We need a pair of long-nose locking pliers for car mechanics and welders. They reach into tight places for wire, small nuts, snapped studs and little parts that have to stay put for a tack weld, and they must keep holding when the hand lets go. I'm planning on 50,000 a year. We're a forging and sheet-metal shop that makes hand tools, so dies are fine at that volume, but final assembly is done by hand at the bench.

With the jaws shut it should be under 250 mm long, and it should weigh under 450 g. The tips can be at most 6 mm thick, and the nose should go 45 mm deep into a 12 mm gap. It has to lock on anything from 0.5 mm sheet to 60 mm across, set by hand without tools, and the setting mustn't wander between jobs. A firm 300 N squeeze should give at least 2,000 N at the tips. Locked, it must survive 4,000 N trying to spread the tips and still work afterwards.

The teeth have to bite on class 10.9 bolts without going blunt. People will also want to snip 2 mm soft wire with it. One hand should be able to close it, lock it and let it go again, even after a hard squeeze and with gloves on. It will live in damp toolboxes, with oil, grit and some weld spatter.

# The design

**What the numbers ask for**

A hand gives 300 N and the tips need 2,000 N. The tips sit about 82 mm ahead of the jaw pivot, and a 250 mm tool leaves the palm at best 130 mm behind it. Plain pliers would give 300 × 130 / 82 = 475 N, so the hand needs more gain than one pivot offers.

The proof load sizes the steel. Taken 3 mm behind the tip ends, 4,000 N makes 4,000 × 79.5 mm = 318 N m about the pivot.

**Holding without a hand**

A ratchet on plain handles would hold, but only the 475 N. A screw clamp has the force, but an M8 screw needs 60 / 1.25 = 48 turns to close 60 mm. A toggle gains force steeply at the end of its stroke and holds itself once past centre.

I use a four-bar linkage: fixed handle, moving jaw, moving handle and toggle link. The moving handle's pivot B lies 29 mm from the main pivot A. B to C is 27.6 mm, and C to the link's ball end D is 61 mm. Locked, C lies 27.6 × 61 × sin 2.9° / 88.6 = 0.96 mm past the line from B to D. More would hold more surely but release harder.

**Setting the gap**

The toggle is strong only near its dead centre, so that point has to be moved to suit each piece of work. A slip joint with five positions over 60 mm steps by 15 mm, far too coarse. Instead an M8 × 1.25 screw in the fixed handle's end pushes on D. Near shut, one turn moves the tips by 1.25 × cos 19° / 26.7 × 82.5 = 3.7 mm. The lead angle is about 3°, so the push from D can't turn the screw.

Backing out 20.5 turns moves D by 25.6 mm and turns the jaw 50°, which gives 2 × 82.5 × sin 25° = 70 mm at the tips. The full 11 mm of barrel thread is still engaged there.

**Where 4,000 N goes**

With the jaws shut, the line B–D passes 26.7 mm from A, so the link carries 318 / 0.0267 = 11.9 kN. At the widest setting it is about the same. The link stands at 19° to the screw: 11.3 kN goes into the thread and 3.9 kN sideways. The sideways part would bend the screw, so the ball end bears on the round inside of the handle's back. The screw then sees plain compression, about 11,300 / 30.2 mm² = 374 MPa in its 6.2 mm tip.

The main rivet takes 13.3 kN, the sum of tip and link forces. Between 2.5 mm cheeks with a 7 mm jaw plate, its bending moment is 6.65 kN × (4.9 − 1.75) mm = 21 N m.

**A frame of sheet, a jaw of forging**

The frame must house the link's tail and the spring and also carry the fixed jaw. Forged in one piece, it would need a round-backed cavity up to 10.5 mm wide cut some 100 mm long. I press the handle from 2.5 mm C45 sheet as a round-backed channel, curl its edges in over the link's tail, and neck the same sheet down to an 11.8 mm barrel for the thread. I estimate about 1,050 MPa in its waist at the proof load. It is therefore hardened, but only as far as the neck; the barrel stays soft.

The fixed jaw is a 42CrMo4 forging with a tang inside the channel. Pins alone won't hold it: two 3 mm pins 15 mm apart would each see at least 4,000 × 61 / 15 = 16 kN, over 1,100 MPa in double shear. So the tang fills the channel to 0.05 mm a side and is copper brazed, in one heat with the barrel's seam. One soft pin locates it.

**Noses that fit the gap**

Each nose tapers from 5 mm thick at the tip to 11 mm at the root, 52 mm behind. Eleven millimetres back the section is about 6.2 × 5 mm, so 4,000 N on an 8 mm arm gives 32,000 / 25.8 = 1,240 MPa nominal. Both jaws are hardened to 53 HRC for this and for the teeth.

The front has 1.7 mm teeth. Behind them a hollow with 2.7 mm teeth takes round work. Tooth roots are R0.5, and the notch before the cutter is R1.5.

The cutter is a blade on the moving jaw and a flat anvil on the fixed one, 20 to 27 mm from A. There the force is over three times that at the tips. The tips are set back 0.1 mm each so that the blade closes first.

**Letting go with one hand**

A hand can squeeze handles but not spread them, so a small lever sits in the moving handle. In the lock, a hump on the link presses the lever's nose on to the handle's floor. This is the toggle's stop, and it also raises the lever's tail, so the lever needs no spring. Pressing the tail turns the toggle back 12.1°, which puts C 3 mm on the open side.

An extension spring of 0.8 mm wire then opens the jaw. It pulls with roughly 5 to 23 N and, up to 13 turns out, keeps the ball on the screw.

**Making 50,000 a year**

- **Jaws:** drop forged with 7° draft from the middle plane, then drilled, broached straight across for the teeth, hardened, and ground on the flanks.
- **Moving handle and release lever:** pressed C45 channels of 2 and 1.5 mm. Holes are pierced after forming so both walls line up.
- **Link:** stamped from 6 mm C45 plate. Its holes are drilled and its tail is rounded to R5.2.
- **Screw:** cold headed 23MnB4 with rolled thread and knurl.
- **Four working rivets:** cold headed 23MnB4 with induction-hardened shanks. The tails stay soft for the second head.
- **Finish:** 8 µm nickel, with zinc on the spring and the spring pin.
- **Bought:** only the 2 × 10 mm spring pin through the link's ball end. It rides behind the channel's lips and keeps the link in.

**Order at the bench**

1. Pin and braze the fixed jaw into its handle; then tap, harden, grind and plate that body.
2. Press the spring pin into the link and slide the tail in behind the lips.
3. Fit the moving jaw and set the main rivet over a shim for 0.15 mm of play a side.
4. Hook in the spring.
5. Rivet the lever into the moving handle, place the handle over jaw and link, and set the rivets at B and C.
6. Run in the screw and oil the pivots.

**Check against the brief**

- **Length under 250 mm, shut:** met, 225 mm. Backing the screw out for the widest grip adds 25.6 mm.
- **Mass under 450 g:** met, about 385 g.
- **Tips 6 mm at most:** met, 5 mm.
- **45 mm into a 12 mm gap:** met; the nose is 10.2 mm thick there.
- **0.5 to 60 mm, set by hand:** met for the gap, 0.2 to 70 mm. Holding a 60 mm round is to be tested, as the jaws then stand about 40° apart and tend to push it out. It stays in only if the teeth give a friction of tan 20° = 0.36, well above plain steel's; failing that, the toothed faces in front of the hollow, where so big a round bears, must be reshaped before release.
- **Setting holds:** met under load, by the thread angle; to be tested against knocks in the toolbox, as nothing locks the screw there. It has no end stop and can be wound right out. It needs a friction patch in the thread and a stop at the tip; neither is in the model yet.
- **2,000 N from 300 N:** to be tested; I estimate about 2,300 N. On thin sheet the noses flex until the blade meets the anvil, which then takes part of the force. The estimate doesn't cover that: the tip force on 0.5 mm sheet must be worked out, and the noses stiffened or the 0.1 mm set-back changed if it falls short.
- **4,000 N proof load:** to be tested. The tooth roots near the tips will yield locally, as the nose is slim for tight places. This stays open: the notch stress must be worked out, and the nose made deeper there or the R0.5 roots larger.
- **Class 10.9 bolts:** 53 HRC against at most 39 HRC; tooth wear to be tested.
- **2 mm soft wire:** to be tested. Expect two or three bites, with the screw run in between.
- **One-handed closing and locking:** to be tested. Fully open, the handles measure about 110 mm over their backs at mid-grip, a long reach for a small or gloved hand. If it proves too long, the jaw's 23.4° opening must be cut.
- **One-handed release after a hard squeeze:** missed. I estimate 80 to 90 N on the lever at a 1,240 N grip and twice that at 2,400 N, which takes the thumb or the other hand. Before production the release lever must be rearranged so that the hand holding the tool can free it from a 2,400 N grip.
- **Gloves:** missed for release. Locked on nothing, the lever's tail is about 13 mm from the knob, room for a bare fingertip. The rearranged lever must have room for a finger in a welding glove. The model still has the old lever, with neither of these changes.
- **Damp, oil, grit and weld spatter:** to be tested on the nickel.

Two faults stay open at wide settings. With the tool on its back and the screw eight turns out or more, the spring won't lift the released handle. From 13 turns out, a released tool rests on the jaw's spur and the ball leaves its cup until the handles close again. The spring must pull harder there, and the spur must let the jaw open far enough to keep the ball seated.

design.py (build123d, millimetres) builds the pieces and their assembly, and ends with product, the parts list, where each made piece names the folder of its shop programs. Its other words: bodies: what moves as one, the first standing still; joins: how the copies of a body hold; joints: a tree, each at 0 in the pose drawn; after: joints that move first; holds_by: the pair that keeps a setting, or hand, or load; stops: copies that meet at the end of a range; loops: pins that close a linkage; followers: pushed along until they touch; springs: their two ends; order: each copy with the way it comes from, and how far; show: about six seconds of the product at work; stands: false if it is held, hung or bolted down; set: formed after fitting; pushed: stays until it is moved on; yearly: how many are made in a year; spec: the ratings, loads, sizes and flows of such a product.

FILE: design.py
"""Long-nose locking pliers, 9 inch.

The tool is laid out flat: origin on the main pivot A, x along the screw toward the knob, y toward the fixed
handle's back, z across. B joins moving jaw and moving handle, C handle and link, D is the centre of the link's
ball end, E the release lever's pivot. Outlines are rows of (x, y, corner radius).
"""
from bisect import bisect
from math import acos, atan2, degrees, radians, sqrt, tan

from build123d import *


# Linkage
BITE_ANGLE = 7                                  # the line on which the jaws meet, against the screw
PIVOT_B = (-5.7, -28.5)                         # on the moving jaw
B_TO_C, C_ANGLE, B_TO_E = 27.6, 18.5, 77        # on the moving handle, whose x runs from B to E
C_TO_D = 61
OPENING = 23.4                                  # the jaw's angle when the spring has opened the tool
PAST_CENTRE = 2.9                               # the locked toggle's angle, which puts C 1.0 over the line B to D
LEVER_HOME, LEVER_UP = -3, 12                   # the release lever pressed home, and rocked up by the locked link
LEVER_LIFT = 12.1                               # its stroke turns the toggle back by this angle
LEAN, A_HEIGHT = -68.3, 140.5

# Rivets: shank, head diameter, head height
PIVOT_HOLE, PIVOT_RIVET = 6, (5.85, 7.4, 2.3)
PIN_HOLE, SMALL_RIVET = 3, (2.9, 4.6, 1.4)

# Jaws: origin on A, x along the bite line
PLATE, SHOULDER, NOSE_TIP, NOSE_ROOT = 7, 7.6, 5, 11    # thicknesses: moving plate, fixed plate, noses
TIP_X, ROOT_X = -82.5, -30.5
DRAFT, PLATE_EDGE_R, NOSE_EDGE_R = 7, 1, 0.8
TOOTH_STOCK, FLANK_STOCK = 1.5, 0.4
NOSE = [(TIP_X, -TOOTH_STOCK, 1.6), (TIP_X, 2.9, 1.6), (-37.5, 15, 10), (ROOT_X + 1, 7, 8), (ROOT_X + 1, -TOOTH_STOCK, 1.6)]
FINE_TEETH, FINE_PITCH, FINE_DEPTH, FINE_RISE = 19, 1.7, 0.7, 0.6
COARSE_PITCH, COARSE_DEPTH = 2.7, 1.35
ROOT_R, GULLET_R = 0.5, 1.5                     # of all teeth; of the notch between the last tooth and the cutter
HOLLOW = [1.3, 1.9, 2.4, 2.7, 2.8, 2.7, 2.5]    # crests of the coarse teeth, from the bite line
SET_BACK = 0.1                                  # of the tips: the cutter shuts first, and they meet within the pivot's play
CUTTER = [(ROOT_X + 1, 3.2, GULLET_R), (-27.3, 1.2, 0), (-27, 0, 0), (-20, 0, 0), (-11.5, 0.5, 0), (-8.5, -3, 0)]
BEVEL_ANGLE, BEVEL_DEPTH, BEVEL_X = 30, 5, -28
BLADE_LAND, BLADE_END = 0.3, -16
ANVIL, RECESS_R = 5, 1.5                        # its width, and the fillet round the floor of its recess
ANVIL_RECESS = [(ROOT_X + 1, -4, 2), (ROOT_X + 1, 5.5, 2), (-22.8, 5.5, 2), (-22.8, -4, 2)]
FIXED_PLATE = [(-48, -1, 2), (-48, 11.8, 2), (-35, 15.6, 40), (-22.6, 18, 1.6), (-22.6, -1, 1.6)]
TANG = [(-28, -1, 2), (-28, 17, 2), (-2.5, 17, 2), (-2.5, 9.3, 2), (-8.6, 5.4, 6), (-12.7, -1, 2)]
MOVING_PLATE = [(-48, 1, 2), (-48, -11.8, 2), (-39.5, -14.3, 40), (-24.5, -17.4, 24), (-7.8, -37, 6), (2.5, -31, 6), (0.4, -22, 8),
                (-4.6, -12.8, 3), (7.5, -8.5, 5), (7.5, 7.5, 7), (-5.5, 7.5, 6.5), (-9, 1, 3)]      # the lobe round A
FIXED_PANEL = ((-31.2, 13.9), 8, 2.6, 15)       # sunk oval: centre, length, width, angle
MOVING_PANEL = ((-20.6, -14.4), 17.5, 5.4, -36)
PANEL_DEPTH = 0.4
JAW_PIN = (-18.8, 5)
EYE, EYE_HOLE, WEB = (1.1, -15.9), 3.4, 2.4
EYE_WEB = [(-6, -10, 1), (-3, -27.4, 1), (5.6, -17, 3), (4, -8, 1)]
SPUR = [(3, -7.5, 1), (12, -7.5, 1.5), (12, -3.7, 1.5), (3, 1, 1)]      # meets the fixed handle's back at 55 degrees, 76 at the tips

# Handles: channels through rows of (x, y of the back, outside width)
FIXED_SHEET, MOVING_SHEET = 2.5, 2
SIDE_PLAY = 0.15                                # set on a shim, jaw by jaw, as the rivet draws the walls in
BRAZE_GAP = 0.05
LINK = 6                                        # the toggle link's thickness
CHEEKS, FORK, PINCH = (inner + 2 * (SIDE_PLAY + sheet) for inner, sheet in ((PLATE, FIXED_SHEET), (PLATE, MOVING_SHEET), (LINK, MOVING_SHEET)))
GRIP, TUBE, BARREL_D = 14, 15.5, 11.8
OPEN_X, TUBE_X, NECK_X, BARREL_X, END_X = 62, 74, 109, 115, 126
FIXED_BACK = [(-27, 14.7, CHEEKS), (-18, 15, CHEEKS), (-9, 14.3, CHEEKS), (0, 12.9, CHEEKS), (11, 10.9, CHEEKS), (22, 9.3, 13),
              (33, 8.3, 14.4), (44, 7.85, 15.4), (53, TUBE / 2, TUBE), (OPEN_X, TUBE / 2, TUBE)]
LIPS = [(x, TUBE / 2, TUBE, belly) for x, belly in ((OPEN_X, -14.2), (68, -9.4), (TUBE_X, -7.9))]   # the walls turn in over the tail pin
NECK_R, BARREL_R = 8, 4                         # the neck's two blends
FIXED_SIDE = [(END_X, 17, 0), (-24.9, 17, 0), (-22.5, -1, 22), (-13.5, -15.6, 12), (6, -10.5, 60), (29, -7.5, 100), (47, -6.6, 100),
              (OPEN_X, -6.4, 0), (TUBE_X, -7.2, 0), (106, -7.2, 4), (NECK_X, -5.1, 2), (113.5, -6.6, 0), (END_X, -6.6, 0)]
SLOT, SLOT_END = LINK + 0.5, 112
TAB, TAB_LENGTH, TAB_WIDTH, TAB_ANGLE = (50.5, 7.6), 7, 2.5, 60
MOVING_BACK = [(-18, -21, FORK), (6, -9.2, FORK), (21, -4.8, PINCH), (31, -2.85, PINCH), (40, -2.6, 11.5), (49, -3.6, 13.2),
               (60, -5.5, GRIP), (76, -8.4, GRIP), (94, -11.6, GRIP), (109, -13.5, GRIP), (123, -14.7, GRIP), (136, -15.5, GRIP)]
MOVING_SIDE = [(8.2, -3.8, 0.8), (-4.7, -8.1, 6), (-8.6, 3.7, 6), (29.5, 15.8, 20), (48, 10.5, 60), (78, 5.4, 25), (107, -7.8, 50),
               (131.5, -10.2, 4), (133, -15.5, 0), (133, -20, 0), (13.5, -20, 0)]

# Release lever: a channel that nests in the moving handle and fills it at the pivot; origin on E
LEVER_SHEET, LEVER_WIDTH = 1.5, GRIP - 2 * (MOVING_SHEET + SIDE_PLAY)
LEVER_BACK = [(-30, 5.2, 6.6), (-16, -0.1, 6.6), (-4, -4.2, LEVER_WIDTH), (4, -5.6, LEVER_WIDTH), (16, -7, 9.4), (30, -8.3, 9.2),
              (44, -9.3, 9.2), (59, -10.5, 9.2)]
LEVER_SIDE = [(-27.7, -15, 0), (-27.7, 5.9, 0.8), (-19.9, 2.8, 4), (-15.8, 8.4, 3),     # a tongue under the hump, and a cam behind it
              (1, 3.9, 10), (20, -1.4, 40), (56.5, -8.2, 1.5), (56.5, -15, 0)]

# Toggle link: origin on C, x toward D
TAIL_R, TAIL_STOCK, CROWN = 5.2, 0.3, 7         # the ball end, and how far its round runs forward
TAIL = TAIL_R + TAIL_STOCK
LINK_SIDE = [(2, 5, 10), (-12.3, 7.4, 3), (-5, -5, 6), (6, -8.4, 10), (16.2, -8.9, 6), (26.2, -17.8, 5), (37.2, -7.3, 14),
             (55, -4, 4), (58, -TAIL, 4), (C_TO_D + TAIL, -TAIL, 5.4), (C_TO_D + TAIL, TAIL, 5.4), (58.5, TAIL, 4), (54, 3.5, 4),
             (28, 4.3, 3), (23.6, 2.2, 3), (20.5, 4.7, 3)]
TAIL_PIN_D, TAIL_PIN_LENGTH = 2, 10             # spring pin ISO 8752 through D

# Screw, thread ISO M8 x 1.25, 6e in a 6H nut
THREAD, PITCH = 8, 1.25
TURNS_IN, TURNS_OUT = 1.5, 20.5                 # from the tips just meeting: to the hardest grip on nothing, and to a locked gap of 70
ROLL_D, RUN_OUT = 7.05, 1.5                     # the shank before its thread is rolled: 0.14 under the nut, for the nickel on both
SHANK, TIP_D, PILOT, POINT = 47.4, 6.2, 1, 1    # from the knob to the cup's floor, and the plain tip
CUP_D, CUP_R = 5.6, 5.5                         # takes the link's ball end
KNOB_D, KNOB, KNOB_EDGE = 13.5, 8.8, 0.7

# Extension spring
WIRE, COIL_D = 0.8, 5.4
COILS, FREE_LENGTH, ANCHOR = 33, 36, (53.9, 3.2)


def turned(point, angle):
    return Vector(point).rotate(Axis.Z, angle)


def heading(way):
    return degrees(atan2(way.Y, way.X))


# The screw stands where the tips just meet as the toggle goes through its dead centre.
B_SHUT = turned(PIVOT_B, BITE_ANGLE)
D = Vector(B_SHUT.X + sqrt((B_TO_C + C_TO_D) ** 2 - B_SHUT.Y ** 2), 0)
B = turned(B_SHUT, OPENING)
SPAN = (D - B).length
C = B + turned((B_TO_C, 0), heading(D - B) - degrees(acos((B_TO_C ** 2 + SPAN ** 2 - C_TO_D ** 2) / (2 * B_TO_C * SPAN))))
HANDLE_ANGLE, LINK_ANGLE = heading(C - B) - C_ANGLE, heading(D - C)
E = B + turned((B_TO_E, 0), HANDLE_ANGLE)
SQUEEZE = LINK_ANGLE - heading(C - B) + PAST_CENTRE
EYE_CENTRE = turned(EYE, BITE_ANGLE + OPENING)
PULL = (Vector(ANCHOR) - EYE_CENTRE).normalized()
HOOK = EYE_CENTRE + PULL * (EYE_HOLE - WEB) / 2
SPRING_LENGTH = round((Vector(ANCHOR) - HOOK).length, 1)

FLANK_ANGLE = degrees(atan2((NOSE_ROOT - NOSE_TIP) / 2, ROOT_X - TIP_X))
FLANK = Plane((TIP_X, 0, NOSE_TIP / 2), z_dir=Vector(0, 0, 1).rotate(Axis.Y, -FLANK_ANGLE))
CUP_DEPTH = CUP_R - sqrt(CUP_R ** 2 - (CUP_D / 2) ** 2)
FIXED_HOLES = [(Vector(), PIVOT_HOLE), (turned(JAW_PIN, BITE_ANGLE), PIN_HOLE)]
MOVING_HOLES = [(Vector(), PIVOT_HOLE), (turned((B_TO_C, 0), C_ANGLE), PIVOT_HOLE), (Vector(B_TO_E, 0), PIN_HOLE)]
FIXED_ROWS = [(*row, -40) for row in FIXED_BACK]
MOVING_ROWS = [(*row, 40) for row in MOVING_BACK]
LEVER_ROWS = [(*row, 25) for row in LEVER_BACK]


def outline(rows):
    with BuildSketch() as sketch:
        Polygon(*[row[:2] for row in rows], align=None)
        for x, y, radius in rows:
            if radius:
                fillet(sketch.vertices().sort_by_distance((x, y))[0], radius)
    face = sketch.face()
    return face if face.normal_at().Z > 0 else -face


def even(rows, step=3):
    """Rows at even steps along x, on curves that pass through the given ones and never overshoot them."""
    xs = [row[0] for row in rows]
    rates = [[(v - u) / (b[0] - a[0]) for u, v in zip(a, b)] for a, b in zip(rows, rows[1:])]
    slopes = [rates[0], *([2 * p * q / (p + q) if p * q > 0 else 0 for p, q in zip(a, b)] for a, b in zip(rates, rates[1:])), rates[-1]]
    count = round((xs[-1] - xs[0]) / step)
    for x in (xs[0] + (xs[-1] - xs[0]) * i / count for i in range(count + 1)):
        k = min(bisect(xs, x), len(xs) - 1)
        h = xs[k] - xs[k - 1]
        t = (x - xs[k - 1]) / h
        yield [a + (b - a) * t * t * (3 - 2 * t) + h * t * (1 - t) * (p - (p + q) * t) for a, b, p, q in zip(rows[k - 1], rows[k], slopes[k - 1], slopes[k])]


def channel(rows, wall=0):
    """A loft through rows of (x, back, width, belly), round at back and belly; with a wall, the room inside it."""
    sections = []
    for x, back, width, belly in even(rows):
        up, r = (1 if back > belly else -1), width / 2 - wall
        a, b = back - up * width / 2, belly + up * width / 2
        sections.append(Wire([
            Edge.make_three_point_arc((x, a, -r), (x, a + up * r, 0), (x, a, r)), Edge.make_line((x, a, r), (x, b, r)),
            Edge.make_three_point_arc((x, b, r), (x, b - up * r, 0), (x, b, -r)), Edge.make_line((x, b, -r), (x, a, -r))]))
    return Solid.make_loft(sections)


def neck(wall=0):
    """Half the outline of the fixed handle's tube, neck and barrel; with a wall, of the room inside them."""
    tube, barrel, end = TUBE / 2 - wall, BARREL_D / 2 - wall, END_X + 2
    return outline([(TUBE_X, 0, 0), (TUBE_X, tube, 0), (NECK_X, tube, NECK_R - wall), (BARREL_X, barrel, BARREL_R + wall), (end, barrel, 0), (end, 0, 0)])


def tab():
    """The window in the fixed handle's back, and the spring's tab that is lanced from it and bent in"""
    window = Box(TAB_LENGTH, 4 * FIXED_SHEET, TAB_WIDTH, align=(Align.MIN, Align.CENTER, Align.CENTER))
    tongue = Box(TAB_LENGTH, FIXED_SHEET, TAB_WIDTH, rotation=(0, 0, -TAB_ANGLE), align=(Align.MIN, Align.MAX, Align.CENTER))
    return Pos(TAB) * window, Pos(TAB) * tongue


def make_fixed_handle():
    window, tongue = tab()
    with BuildPart() as handle:
        for wall, mode in ((0, Mode.ADD), (FIXED_SHEET, Mode.SUBTRACT)):
            add([channel(FIXED_ROWS, wall), channel(LIPS, wall)], mode=mode)
            revolve(neck(wall), Axis.X, mode=mode)
        extrude(outline(FIXED_SIDE), TUBE, both=True, mode=Mode.INTERSECT)
        with BuildSketch(Plane.XZ):                     # the link's way between the lips, and the barrel's brazed seam
            with Locations(((OPEN_X + SLOT_END) / 2, 0)):
                SlotOverall(SLOT_END - OPEN_X, SLOT)
            with Locations((NECK_X, 0)):
                Rectangle(END_X, BRAZE_GAP, align=(Align.MIN, Align.CENTER))
        extrude(amount=TUBE, mode=Mode.SUBTRACT)
        add(window, mode=Mode.SUBTRACT)
        add(tongue)
        for centre, size in FIXED_HOLES:
            with Locations(centre):
                Hole(size / 2)
        with Locations(Plane.YZ.offset(END_X)):
            Hole(THREAD / 2, END_X - NECK_X)
    return handle.part


def make_moving_handle():
    with BuildPart() as handle:
        add(channel(MOVING_ROWS))
        add(channel(MOVING_ROWS, MOVING_SHEET), mode=Mode.SUBTRACT)
        extrude(outline(MOVING_SIDE), GRIP, both=True, mode=Mode.INTERSECT)
        for centre, size in MOVING_HOLES:
            with Locations(centre):
                Hole(size / 2)
    return handle.part


def make_release_lever():
    with BuildPart() as lever:
        add(channel(LEVER_ROWS))
        add(channel(LEVER_ROWS, LEVER_SHEET), mode=Mode.SUBTRACT)
        extrude(outline(LEVER_SIDE), LEVER_WIDTH, both=True, mode=Mode.INTERSECT)
        Hole(PIN_HOLE / 2)
    return lever.part


def make_toggle_link():
    # The ball end bears all across the fixed handle's round back, and in the screw's cup
    with BuildPart() as link:
        extrude(outline(LINK_SIDE), LINK / 2, both=True)
        with BuildSketch():
            with Locations((C_TO_D - CROWN, 0)):
                Rectangle(2 * CROWN, 2 * TAIL, align=Align.MIN)
                SlotCenterToCenter(2 * CROWN, 2 * TAIL_R, mode=Mode.SUBTRACT)
        revolve(axis=Axis.X, mode=Mode.SUBTRACT)
        Hole(PIVOT_HOLE / 2)
        with Locations((C_TO_D, 0)):
            Hole(TAIL_PIN_D / 2)
    return link.part


def slab(rows, thickness):
    with BuildPart() as half:
        extrude(outline(rows), thickness / 2)
        draft(half.faces().sort_by(Axis.Z)[1:-1], Plane.XY, DRAFT)
        fillet(half.faces().sort_by(Axis.Z)[-1].edges(), PLATE_EDGE_R)
    return half.part


def forging(side):
    """The upper half of a jaw as forged, with draft from its middle plane. side is 1 for the fixed jaw, -1 for the moving one."""
    plate, thickness, (centre, length, width, angle) = (FIXED_PLATE, SHOULDER, FIXED_PANEL) if side > 0 else (MOVING_PLATE, PLATE, MOVING_PANEL)
    with BuildPart() as nose:
        extrude(outline([(x, side * y, r) for x, y, r in NOSE]), NOSE_ROOT / 2 + 1)
        draft(nose.faces().sort_by(Axis.Z)[1:-1], Plane.XY, DRAFT)
        split(bisect_by=FLANK.offset(FLANK_STOCK), keep=Keep.BOTTOM)
        fillet(nose.faces().sort_by(Axis.Z)[-1].edges(), NOSE_EDGE_R)
    with BuildPart() as half:
        if side > 0:                                    # the tang fills the handle, back and cheeks, up to the gap for the braze
            add(slab(TANG, thickness))
            add(channel(FIXED_ROWS, FIXED_SHEET + BRAZE_GAP), rotation=(0, 0, -BITE_ANGLE), mode=Mode.INTERSECT)
        else:
            extrude([outline(EYE_WEB), outline(SPUR)], WEB / 2, taper=DRAFT)
        add(slab(plate, thickness))
        if side > 0:                                    # the anvil's recess blends out at the nose's foot, and in front of the tang, which keeps its full section
            with BuildPart(mode=Mode.SUBTRACT) as recess:
                extrude(Pos(Z=thickness / 2) * outline(ANVIL_RECESS), (ANVIL - thickness) / 2, taper=30)
                fillet(recess.faces().sort_by(Axis.Z)[0].edges(), RECESS_R)
        with BuildSketch(Plane.XY.offset(thickness / 2)):
            with Locations(centre):
                SlotOverall(length, width, rotation=angle)
        extrude(amount=-PANEL_DEPTH, taper=45, mode=Mode.SUBTRACT)
        add(nose.part)
    return half.part


def tooth_gap(side):
    """The room in front of a jaw's face: fine teeth, the coarse ones of the hollow, the cutter's edge."""
    crests = [(TIP_X + 0.3 + k * FINE_PITCH, SET_BACK + FINE_RISE * (k / FINE_TEETH) ** 2) for k in range(FINE_TEETH + 1)]
    crests += [(crests[-1][0] + k * COARSE_PITCH, y) for k, y in enumerate(HOLLOW, 1)]
    rows = [(TIP_X - 1, CUTTER[-1][1], 0), (TIP_X - 1, SET_BACK, 0)]
    for k, ((x0, y0), (x1, y1)) in enumerate(zip(crests, crests[1:])):
        depth = FINE_DEPTH if k < FINE_TEETH else COARSE_DEPTH
        rows += [(x0, y0, 0), ((x0 + x1) / 2, (y0 + y1) / 2 + depth, ROOT_R)]
    return outline([(x, side * y, radius) for x, y, radius in [*rows, (*crests[-1], 0), *CUTTER]])


def jaw(side, holes):
    """A jaw from its forging: ground flanks, the blade's two bevels, teeth and holes."""
    slope, rise = tan(radians(BEVEL_ANGLE)), BEVEL_DEPTH + 0.5
    groove = Plane(((BEVEL_X + BLADE_END) / 2, -BEVEL_DEPTH, BLADE_LAND / 2 + BEVEL_DEPTH * slope), x_dir=(1, 0, 0), z_dir=(0, 1, 0))
    with BuildPart() as piece:
        add(forging(side))
        split(bisect_by=FLANK, keep=Keep.BOTTOM)
        if side < 0:
            with BuildSketch(groove.offset(rise)):
                SlotCenterToCenter(BLADE_END - BEVEL_X, 2 * rise * slope)
            extrude(amount=0.05 - rise, taper=BEVEL_ANGLE, mode=Mode.SUBTRACT)
        mirror(about=Plane.XY)
        extrude(tooth_gap(side), NOSE_ROOT, both=True, mode=Mode.SUBTRACT)
        for centre, size in holes:
            with Locations(centre):
                Hole(size / 2)
    return piece.part


FIXED_JAW_HOLES = [(JAW_PIN, PIN_HOLE)]
MOVING_JAW_HOLES = [((0, 0), PIVOT_HOLE), (PIVOT_B, PIVOT_HOLE), (EYE, EYE_HOLE)]


def make_fixed_jaw():
    return jaw(1, FIXED_JAW_HOLES)


def make_moving_jaw():
    return jaw(-1, MOVING_JAW_HOLES)


def make_adjusting_screw():
    # The thread and the knob's diamond knurl are rolled, but drawn as plain diameters
    tip, knob, rim = TIP_D / 2, KNOB_D / 2, -SHANK - CUP_DEPTH
    with BuildPart() as screw:
        with BuildSketch(Plane.XZ):
            with BuildLine():
                Polyline((CUP_D / 2, rim), (tip, rim), (tip, PILOT - SHANK), (THREAD / 2, PILOT + POINT - SHANK), (THREAD / 2, -RUN_OUT),
                         (ROLL_D / 2, -RUN_OUT), (ROLL_D / 2, 0), (knob - KNOB_EDGE, 0), (knob, KNOB_EDGE),
                         (knob, KNOB - KNOB_EDGE), (knob - KNOB_EDGE, KNOB), (0, KNOB), (0, -SHANK))
                TangentArc((0, -SHANK), (CUP_D / 2, rim), tangent=(1, 0))
            make_face()
        revolve(axis=Axis.Z)
    return screw.part


def rivet(shank, head_d, head, grip):
    with BuildPart() as piece:
        with BuildSketch(Plane.XZ):
            with BuildLine():
                Polyline((0, grip / 2 + head), (0, 0), (shank / 2, 0), (shank / 2, grip / 2), (head_d / 2, grip / 2))
                TangentArc((0, grip / 2 + head), (head_d / 2, grip / 2), tangent=(1, 0))
            make_face()
        revolve(axis=Axis.Z)
        mirror(about=Plane.XY)
    return piece.part


def make_main_rivet():
    return rivet(*PIVOT_RIVET, CHEEKS)


def make_pivot_rivet():
    return rivet(*PIVOT_RIVET, FORK)


def make_link_rivet():
    return rivet(*PIVOT_RIVET, PINCH)


def make_jaw_pin():
    return rivet(*SMALL_RIVET, CHEEKS)


def make_lever_rivet():
    return rivet(*SMALL_RIVET, GRIP)


def make_tail_pin():
    # Drawn as it sits in its hole. Its ends ride behind the fixed handle's lips and keep the link in
    with BuildPart() as pin:
        Cylinder(TAIL_PIN_D / 2 + 0.04, TAIL_PIN_LENGTH)
        Hole(TAIL_PIN_D / 2 - 0.4)
        Box(TAIL_PIN_D, 0.3, TAIL_PIN_LENGTH, align=(Align.MIN, Align.CENTER, Align.CENTER), mode=Mode.SUBTRACT)
    return pin.part


def make_spring():
    loop = (COIL_D - WIRE) / 2
    with BuildPart() as spring:
        with Locations((0, 0, SPRING_LENGTH / 2)):
            Cylinder(COIL_D / 2, SPRING_LENGTH - 4 * loop + WIRE)
        Hole(COIL_D / 2 - WIRE)
        with Locations((0, 0, loop), (0, 0, SPRING_LENGTH - loop)):
            Torus(loop, WIRE / 2 - 0.01, rotation=(90, 0, 0))
        Cylinder(COIL_D, SPRING_LENGTH, align=(Align.CENTER, Align.CENTER, Align.MIN), mode=Mode.INTERSECT)
    return spring.part


TOOL = Pos(0, 0, A_HEIGHT) * Rot(X=90) * Rot(Z=LEAN)


def at(point):
    return list((TOOL * Pos(point)).position)


def way(x, y, z=0):
    return list(Vector(at((x, y, z))) - TOOL.position)

if __name__ == "__main__":
    assembly = Compound(children=[
        TOOL * make_fixed_handle(),  # Fixed handle-1
        TOOL * Rot(Z=BITE_ANGLE) * make_fixed_jaw(),  # Fixed jaw-1
        TOOL * Pos(turned(JAW_PIN, BITE_ANGLE)) * make_jaw_pin(),  # Jaw pin-1
        TOOL * Pos(D.X + TAIL_R + SHANK, 0) * Rot(Y=90) * make_adjusting_screw(),  # Adjusting screw-1
        TOOL * Rot(Z=BITE_ANGLE + OPENING) * make_moving_jaw(),  # Moving jaw-1
        TOOL * Pos(B) * Rot(Z=HANDLE_ANGLE) * make_moving_handle(),  # Moving handle-1
        TOOL * Pos(C) * Rot(Z=LINK_ANGLE) * make_toggle_link(),  # Toggle link-1
        TOOL * Pos(D) * make_tail_pin(),  # Tail pin-1
        TOOL * Pos(E) * Rot(Z=HANDLE_ANGLE) * make_release_lever(),  # Release lever-1
        TOOL * Pos(E) * make_lever_rivet(),  # Lever rivet-1
        TOOL * make_main_rivet(),  # Main rivet-1
        TOOL * Pos(B) * make_pivot_rivet(),  # Pivot rivet-1
        TOOL * Pos(C) * make_link_rivet(),  # Link rivet-1
        TOOL * Plane(HOOK, x_dir=(0, 0, 1), z_dir=PULL).location * make_spring(),  # Spring-1
    ])

ACROSS, ALONG = way(0, 0, 1), way(1, 0)
WIDE = 12 * 360     # with the screw backed out so far, the tips lock at 41 mm and the spring opens them to 73
AJAR = 38
product = {
    "name": "Long-nose locking pliers",
    "yearly": 50000,
    "pieces": {
        "Fixed handle": {"folder": "fixed_handle", "material": "steel C45", "finish": "nickel",
                         "threads": [{"male": False, "d": THREAD, "pitch": PITCH, "from": [END_X, 0, 0], "to": [SLOT_END, 0, 0]}]},
        "Fixed jaw": {"folder": "fixed_jaw", "material": "alloy steel 42CrMo4", "finish": "nickel"},
        "Jaw pin": {"folder": "jaw_pin", "material": "cold-heading steel C10C", "finish": "nickel", "set": True},
        "Adjusting screw": {"folder": "adjusting_screw", "material": "bolt steel 23MnB4", "finish": "nickel",
                            "threads": [{"male": True, "d": THREAD, "pitch": PITCH, "from": [0, 0, PILOT + POINT - SHANK], "to": [0, 0, -RUN_OUT]}]},
        "Moving jaw": {"folder": "moving_jaw", "material": "alloy steel 42CrMo4", "finish": "nickel"},
        "Moving handle": {"folder": "moving_handle", "material": "steel C45", "finish": "nickel"},
        "Toggle link": {"folder": "toggle_link", "material": "steel C45", "finish": "nickel"},
        "Tail pin": {"bought": "spring pin ISO 8752 2 x 10", "material": "spring steel", "finish": "zinc steel", "grams": 0.15},
        "Release lever": {"folder": "release_lever", "material": "steel C45", "finish": "nickel"},
        "Lever rivet": {"folder": "lever_rivet", "material": "bolt steel 23MnB4", "finish": "nickel", "set": True},
        "Main rivet": {"folder": "main_rivet", "material": "bolt steel 23MnB4", "finish": "nickel", "set": True},
        "Pivot rivet": {"folder": "pivot_rivet", "material": "bolt steel 23MnB4", "finish": "nickel", "set": True},
        "Link rivet": {"folder": "link_rivet", "material": "bolt steel 23MnB4", "finish": "nickel", "set": True},
        "Spring": {"folder": "spring", "material": "spring steel", "finish": "zinc steel"},
    },
    "bodies": {
        "frame": ["Fixed handle-1", "Fixed jaw-1", "Jaw pin-1", "Main rivet-1"],
        "screw": ["Adjusting screw-1"],
        "jaw": ["Moving jaw-1"],
        "handle": ["Moving handle-1", "Pivot rivet-1", "Link rivet-1", "Lever rivet-1"],
        "link": ["Toggle link-1", "Tail pin-1"],
        "lever": ["Release lever-1"],
    },
    "joins": [
        ["Fixed jaw-1", "Fixed handle-1", "braze"],     # copper brazed in one heat with the barrel's seam, before hardening
        ["Jaw pin-1", "Fixed handle-1", "stake"],
        ["Main rivet-1", "Fixed handle-1", "stake"],
        ["Pivot rivet-1", "Moving handle-1", "stake"],
        ["Link rivet-1", "Moving handle-1", "stake"],
        ["Lever rivet-1", "Moving handle-1", "stake"],
        ["Tail pin-1", "Toggle link-1", "press"],
    ],
    "joints": [
        # The linkage sets the travel of jaw and handle; neither turns all round.
        {"name": "jaw", "type": "hinge", "on": "frame", "moves": "jaw", "at": at((0, 0)), "axis": ACROSS},
        {"name": "handle", "type": "hinge", "on": "jaw", "moves": "handle", "at": at(B), "axis": ACROSS},
        # The spring holds the tool open; locked, it is the work's reaction that holds the toggle past centre
        {"name": "squeeze", "type": "hinge", "on": "handle", "moves": "link", "at": at(C), "axis": way(0, 0, -1), "range": [0, SQUEEZE],
         "holds_by": ["Spring-1", "Moving jaw-1"]},
        {"name": "release", "type": "hinge", "on": "handle", "moves": "lever", "at": at(E), "axis": ACROSS, "range": [LEVER_HOME, LEVER_UP],
         "holds_by": "hand"},
        # The screw has no stops, and comes right out if it is backed off further. From 13 turns out, a tool that is let go rests
        # on the jaw's spur, and the ball leaves the cup. The range is the working one, with the handles ajar and the ball seated
        {"name": "adjust", "type": "screw", "on": "frame", "moves": "screw", "at": at(D), "axis": ALONG, "pitch": PITCH,
         "range": [-360 * TURNS_IN, 360 * TURNS_OUT], "after": {"squeeze": AJAR}},
    ],
    # The ball slides between the fixed handle's back and lips; spring and load press it into the screw's cup.
    "loops": [{"between": ["link", "screw"], "type": "ball", "at": at(D), "axis": ALONG}],
    "followers": [{"joint": "release", "between": ["Release lever-1", "Toggle link-1"], "pushed": True}],
    "stops": [
        {"joint": "squeeze", "at": 0, "between": ["Toggle link-1", "Moving handle-1"]},           # the heel
        {"joint": "squeeze", "at": SQUEEZE, "between": ["Release lever-1", "Moving handle-1"]},   # the hump presses the lever's nose on to the floor
        {"joint": "release", "at": LEVER_HOME, "between": ["Release lever-1", "Moving handle-1"]},
        {"joint": "release", "at": LEVER_UP, "between": ["Release lever-1", "Moving handle-1"]},
    ],
    "springs": [{"copy": "Spring-1", "from": ["jaw", at(HOOK)], "to": ["frame", at(ANCHOR)]}],
    "order": [
        {"put": ["Fixed handle-1"]},
        {"put": ["Fixed jaw-1"], "from": way(*turned((-1, 0), BITE_ANGLE)), "travel": 25},
        {"put": ["Jaw pin-1"], "from": ACROSS, "travel": 20},               # the body is then brazed, tapped, hardened, ground and plated
        {"group": "link", "steps": [{"put": ["Toggle link-1"]}, {"put": ["Tail pin-1"], "from": ACROSS, "travel": 10}]},
        {"put": ["@link"], "path": [way(OPEN_X - D.X, 0), way(0, -25)]},
        {"put": ["Moving jaw-1"], "from": way(0, -1), "travel": 30},
        {"put": ["Main rivet-1"], "from": ACROSS, "travel": 20},
        {"put": ["Spring-1"], "path": [way(0, -14), way(0, 0, 15)]},        # hooked in the eye, then stretched on to the tab
        {"group": "handle", "steps": [
            {"put": ["Moving handle-1"]},
            {"put": ["Release lever-1"], "from": way(*turned((0, 1), HANDLE_ANGLE)), "travel": 20},
            {"put": ["Lever rivet-1"], "from": ACROSS, "travel": 20}]},
        {"put": ["@handle"], "from": way(*turned((0, -1), HANDLE_ANGLE)), "travel": 30},
        {"put": ["Pivot rivet-1", "Link rivet-1"], "from": ACROSS, "travel": 20},
        {"put": ["Adjusting screw-1"], "from": ALONG, "travel": 50},
    ],
    "show": [
        {"move": {"squeeze": SQUEEZE - LEVER_LIFT}, "seconds": 1.2},
        {"move": {"squeeze": SQUEEZE, "release": LEVER_UP}, "seconds": 0.6},                     # over centre; the hump rocks the lever
        {"move": {"squeeze": SQUEEZE, "adjust": WIDE}, "seconds": 1.5},
        {"move": {"squeeze": SQUEEZE - LEVER_LIFT, "release": LEVER_HOME, "adjust": WIDE}, "seconds": 0.6},  # the lever breaks the lock
        {"move": {"squeeze": 0, "adjust": WIDE}, "seconds": 0.8},
        {"move": {"squeeze": 0, "adjust": 0}, "seconds": 1.5},
    ],
    "spec": {
        "grams": 385,
        # The toggle gives its force at the end of the stroke only: about 1,100 N at the tips for 100 N by hand, 2,400 N for 310.
        "work": [{"drive": "squeeze", "by": "hand", "out": "jaw", "travel": OPENING}],
        # A hand's full force, and the proof load that spreads the tips of the locked tool, here put on the open one
        "loads": [{"joint": "squeeze", "newtons": 310},
                  {"on": "Fixed jaw-1", "newtons": 4000, "way": way(*turned((0, 1), BITE_ANGLE)), "at": at(turned((TIP_X + 3, 1), BITE_ANGLE))},
                  {"on": "Moving jaw-1", "newtons": 4000, "way": way(*turned((0, -1), BITE_ANGLE + OPENING)),
                   "at": at(turned((TIP_X + 3, -1), BITE_ANGLE + OPENING))}],
    },
    "stands": False,
}
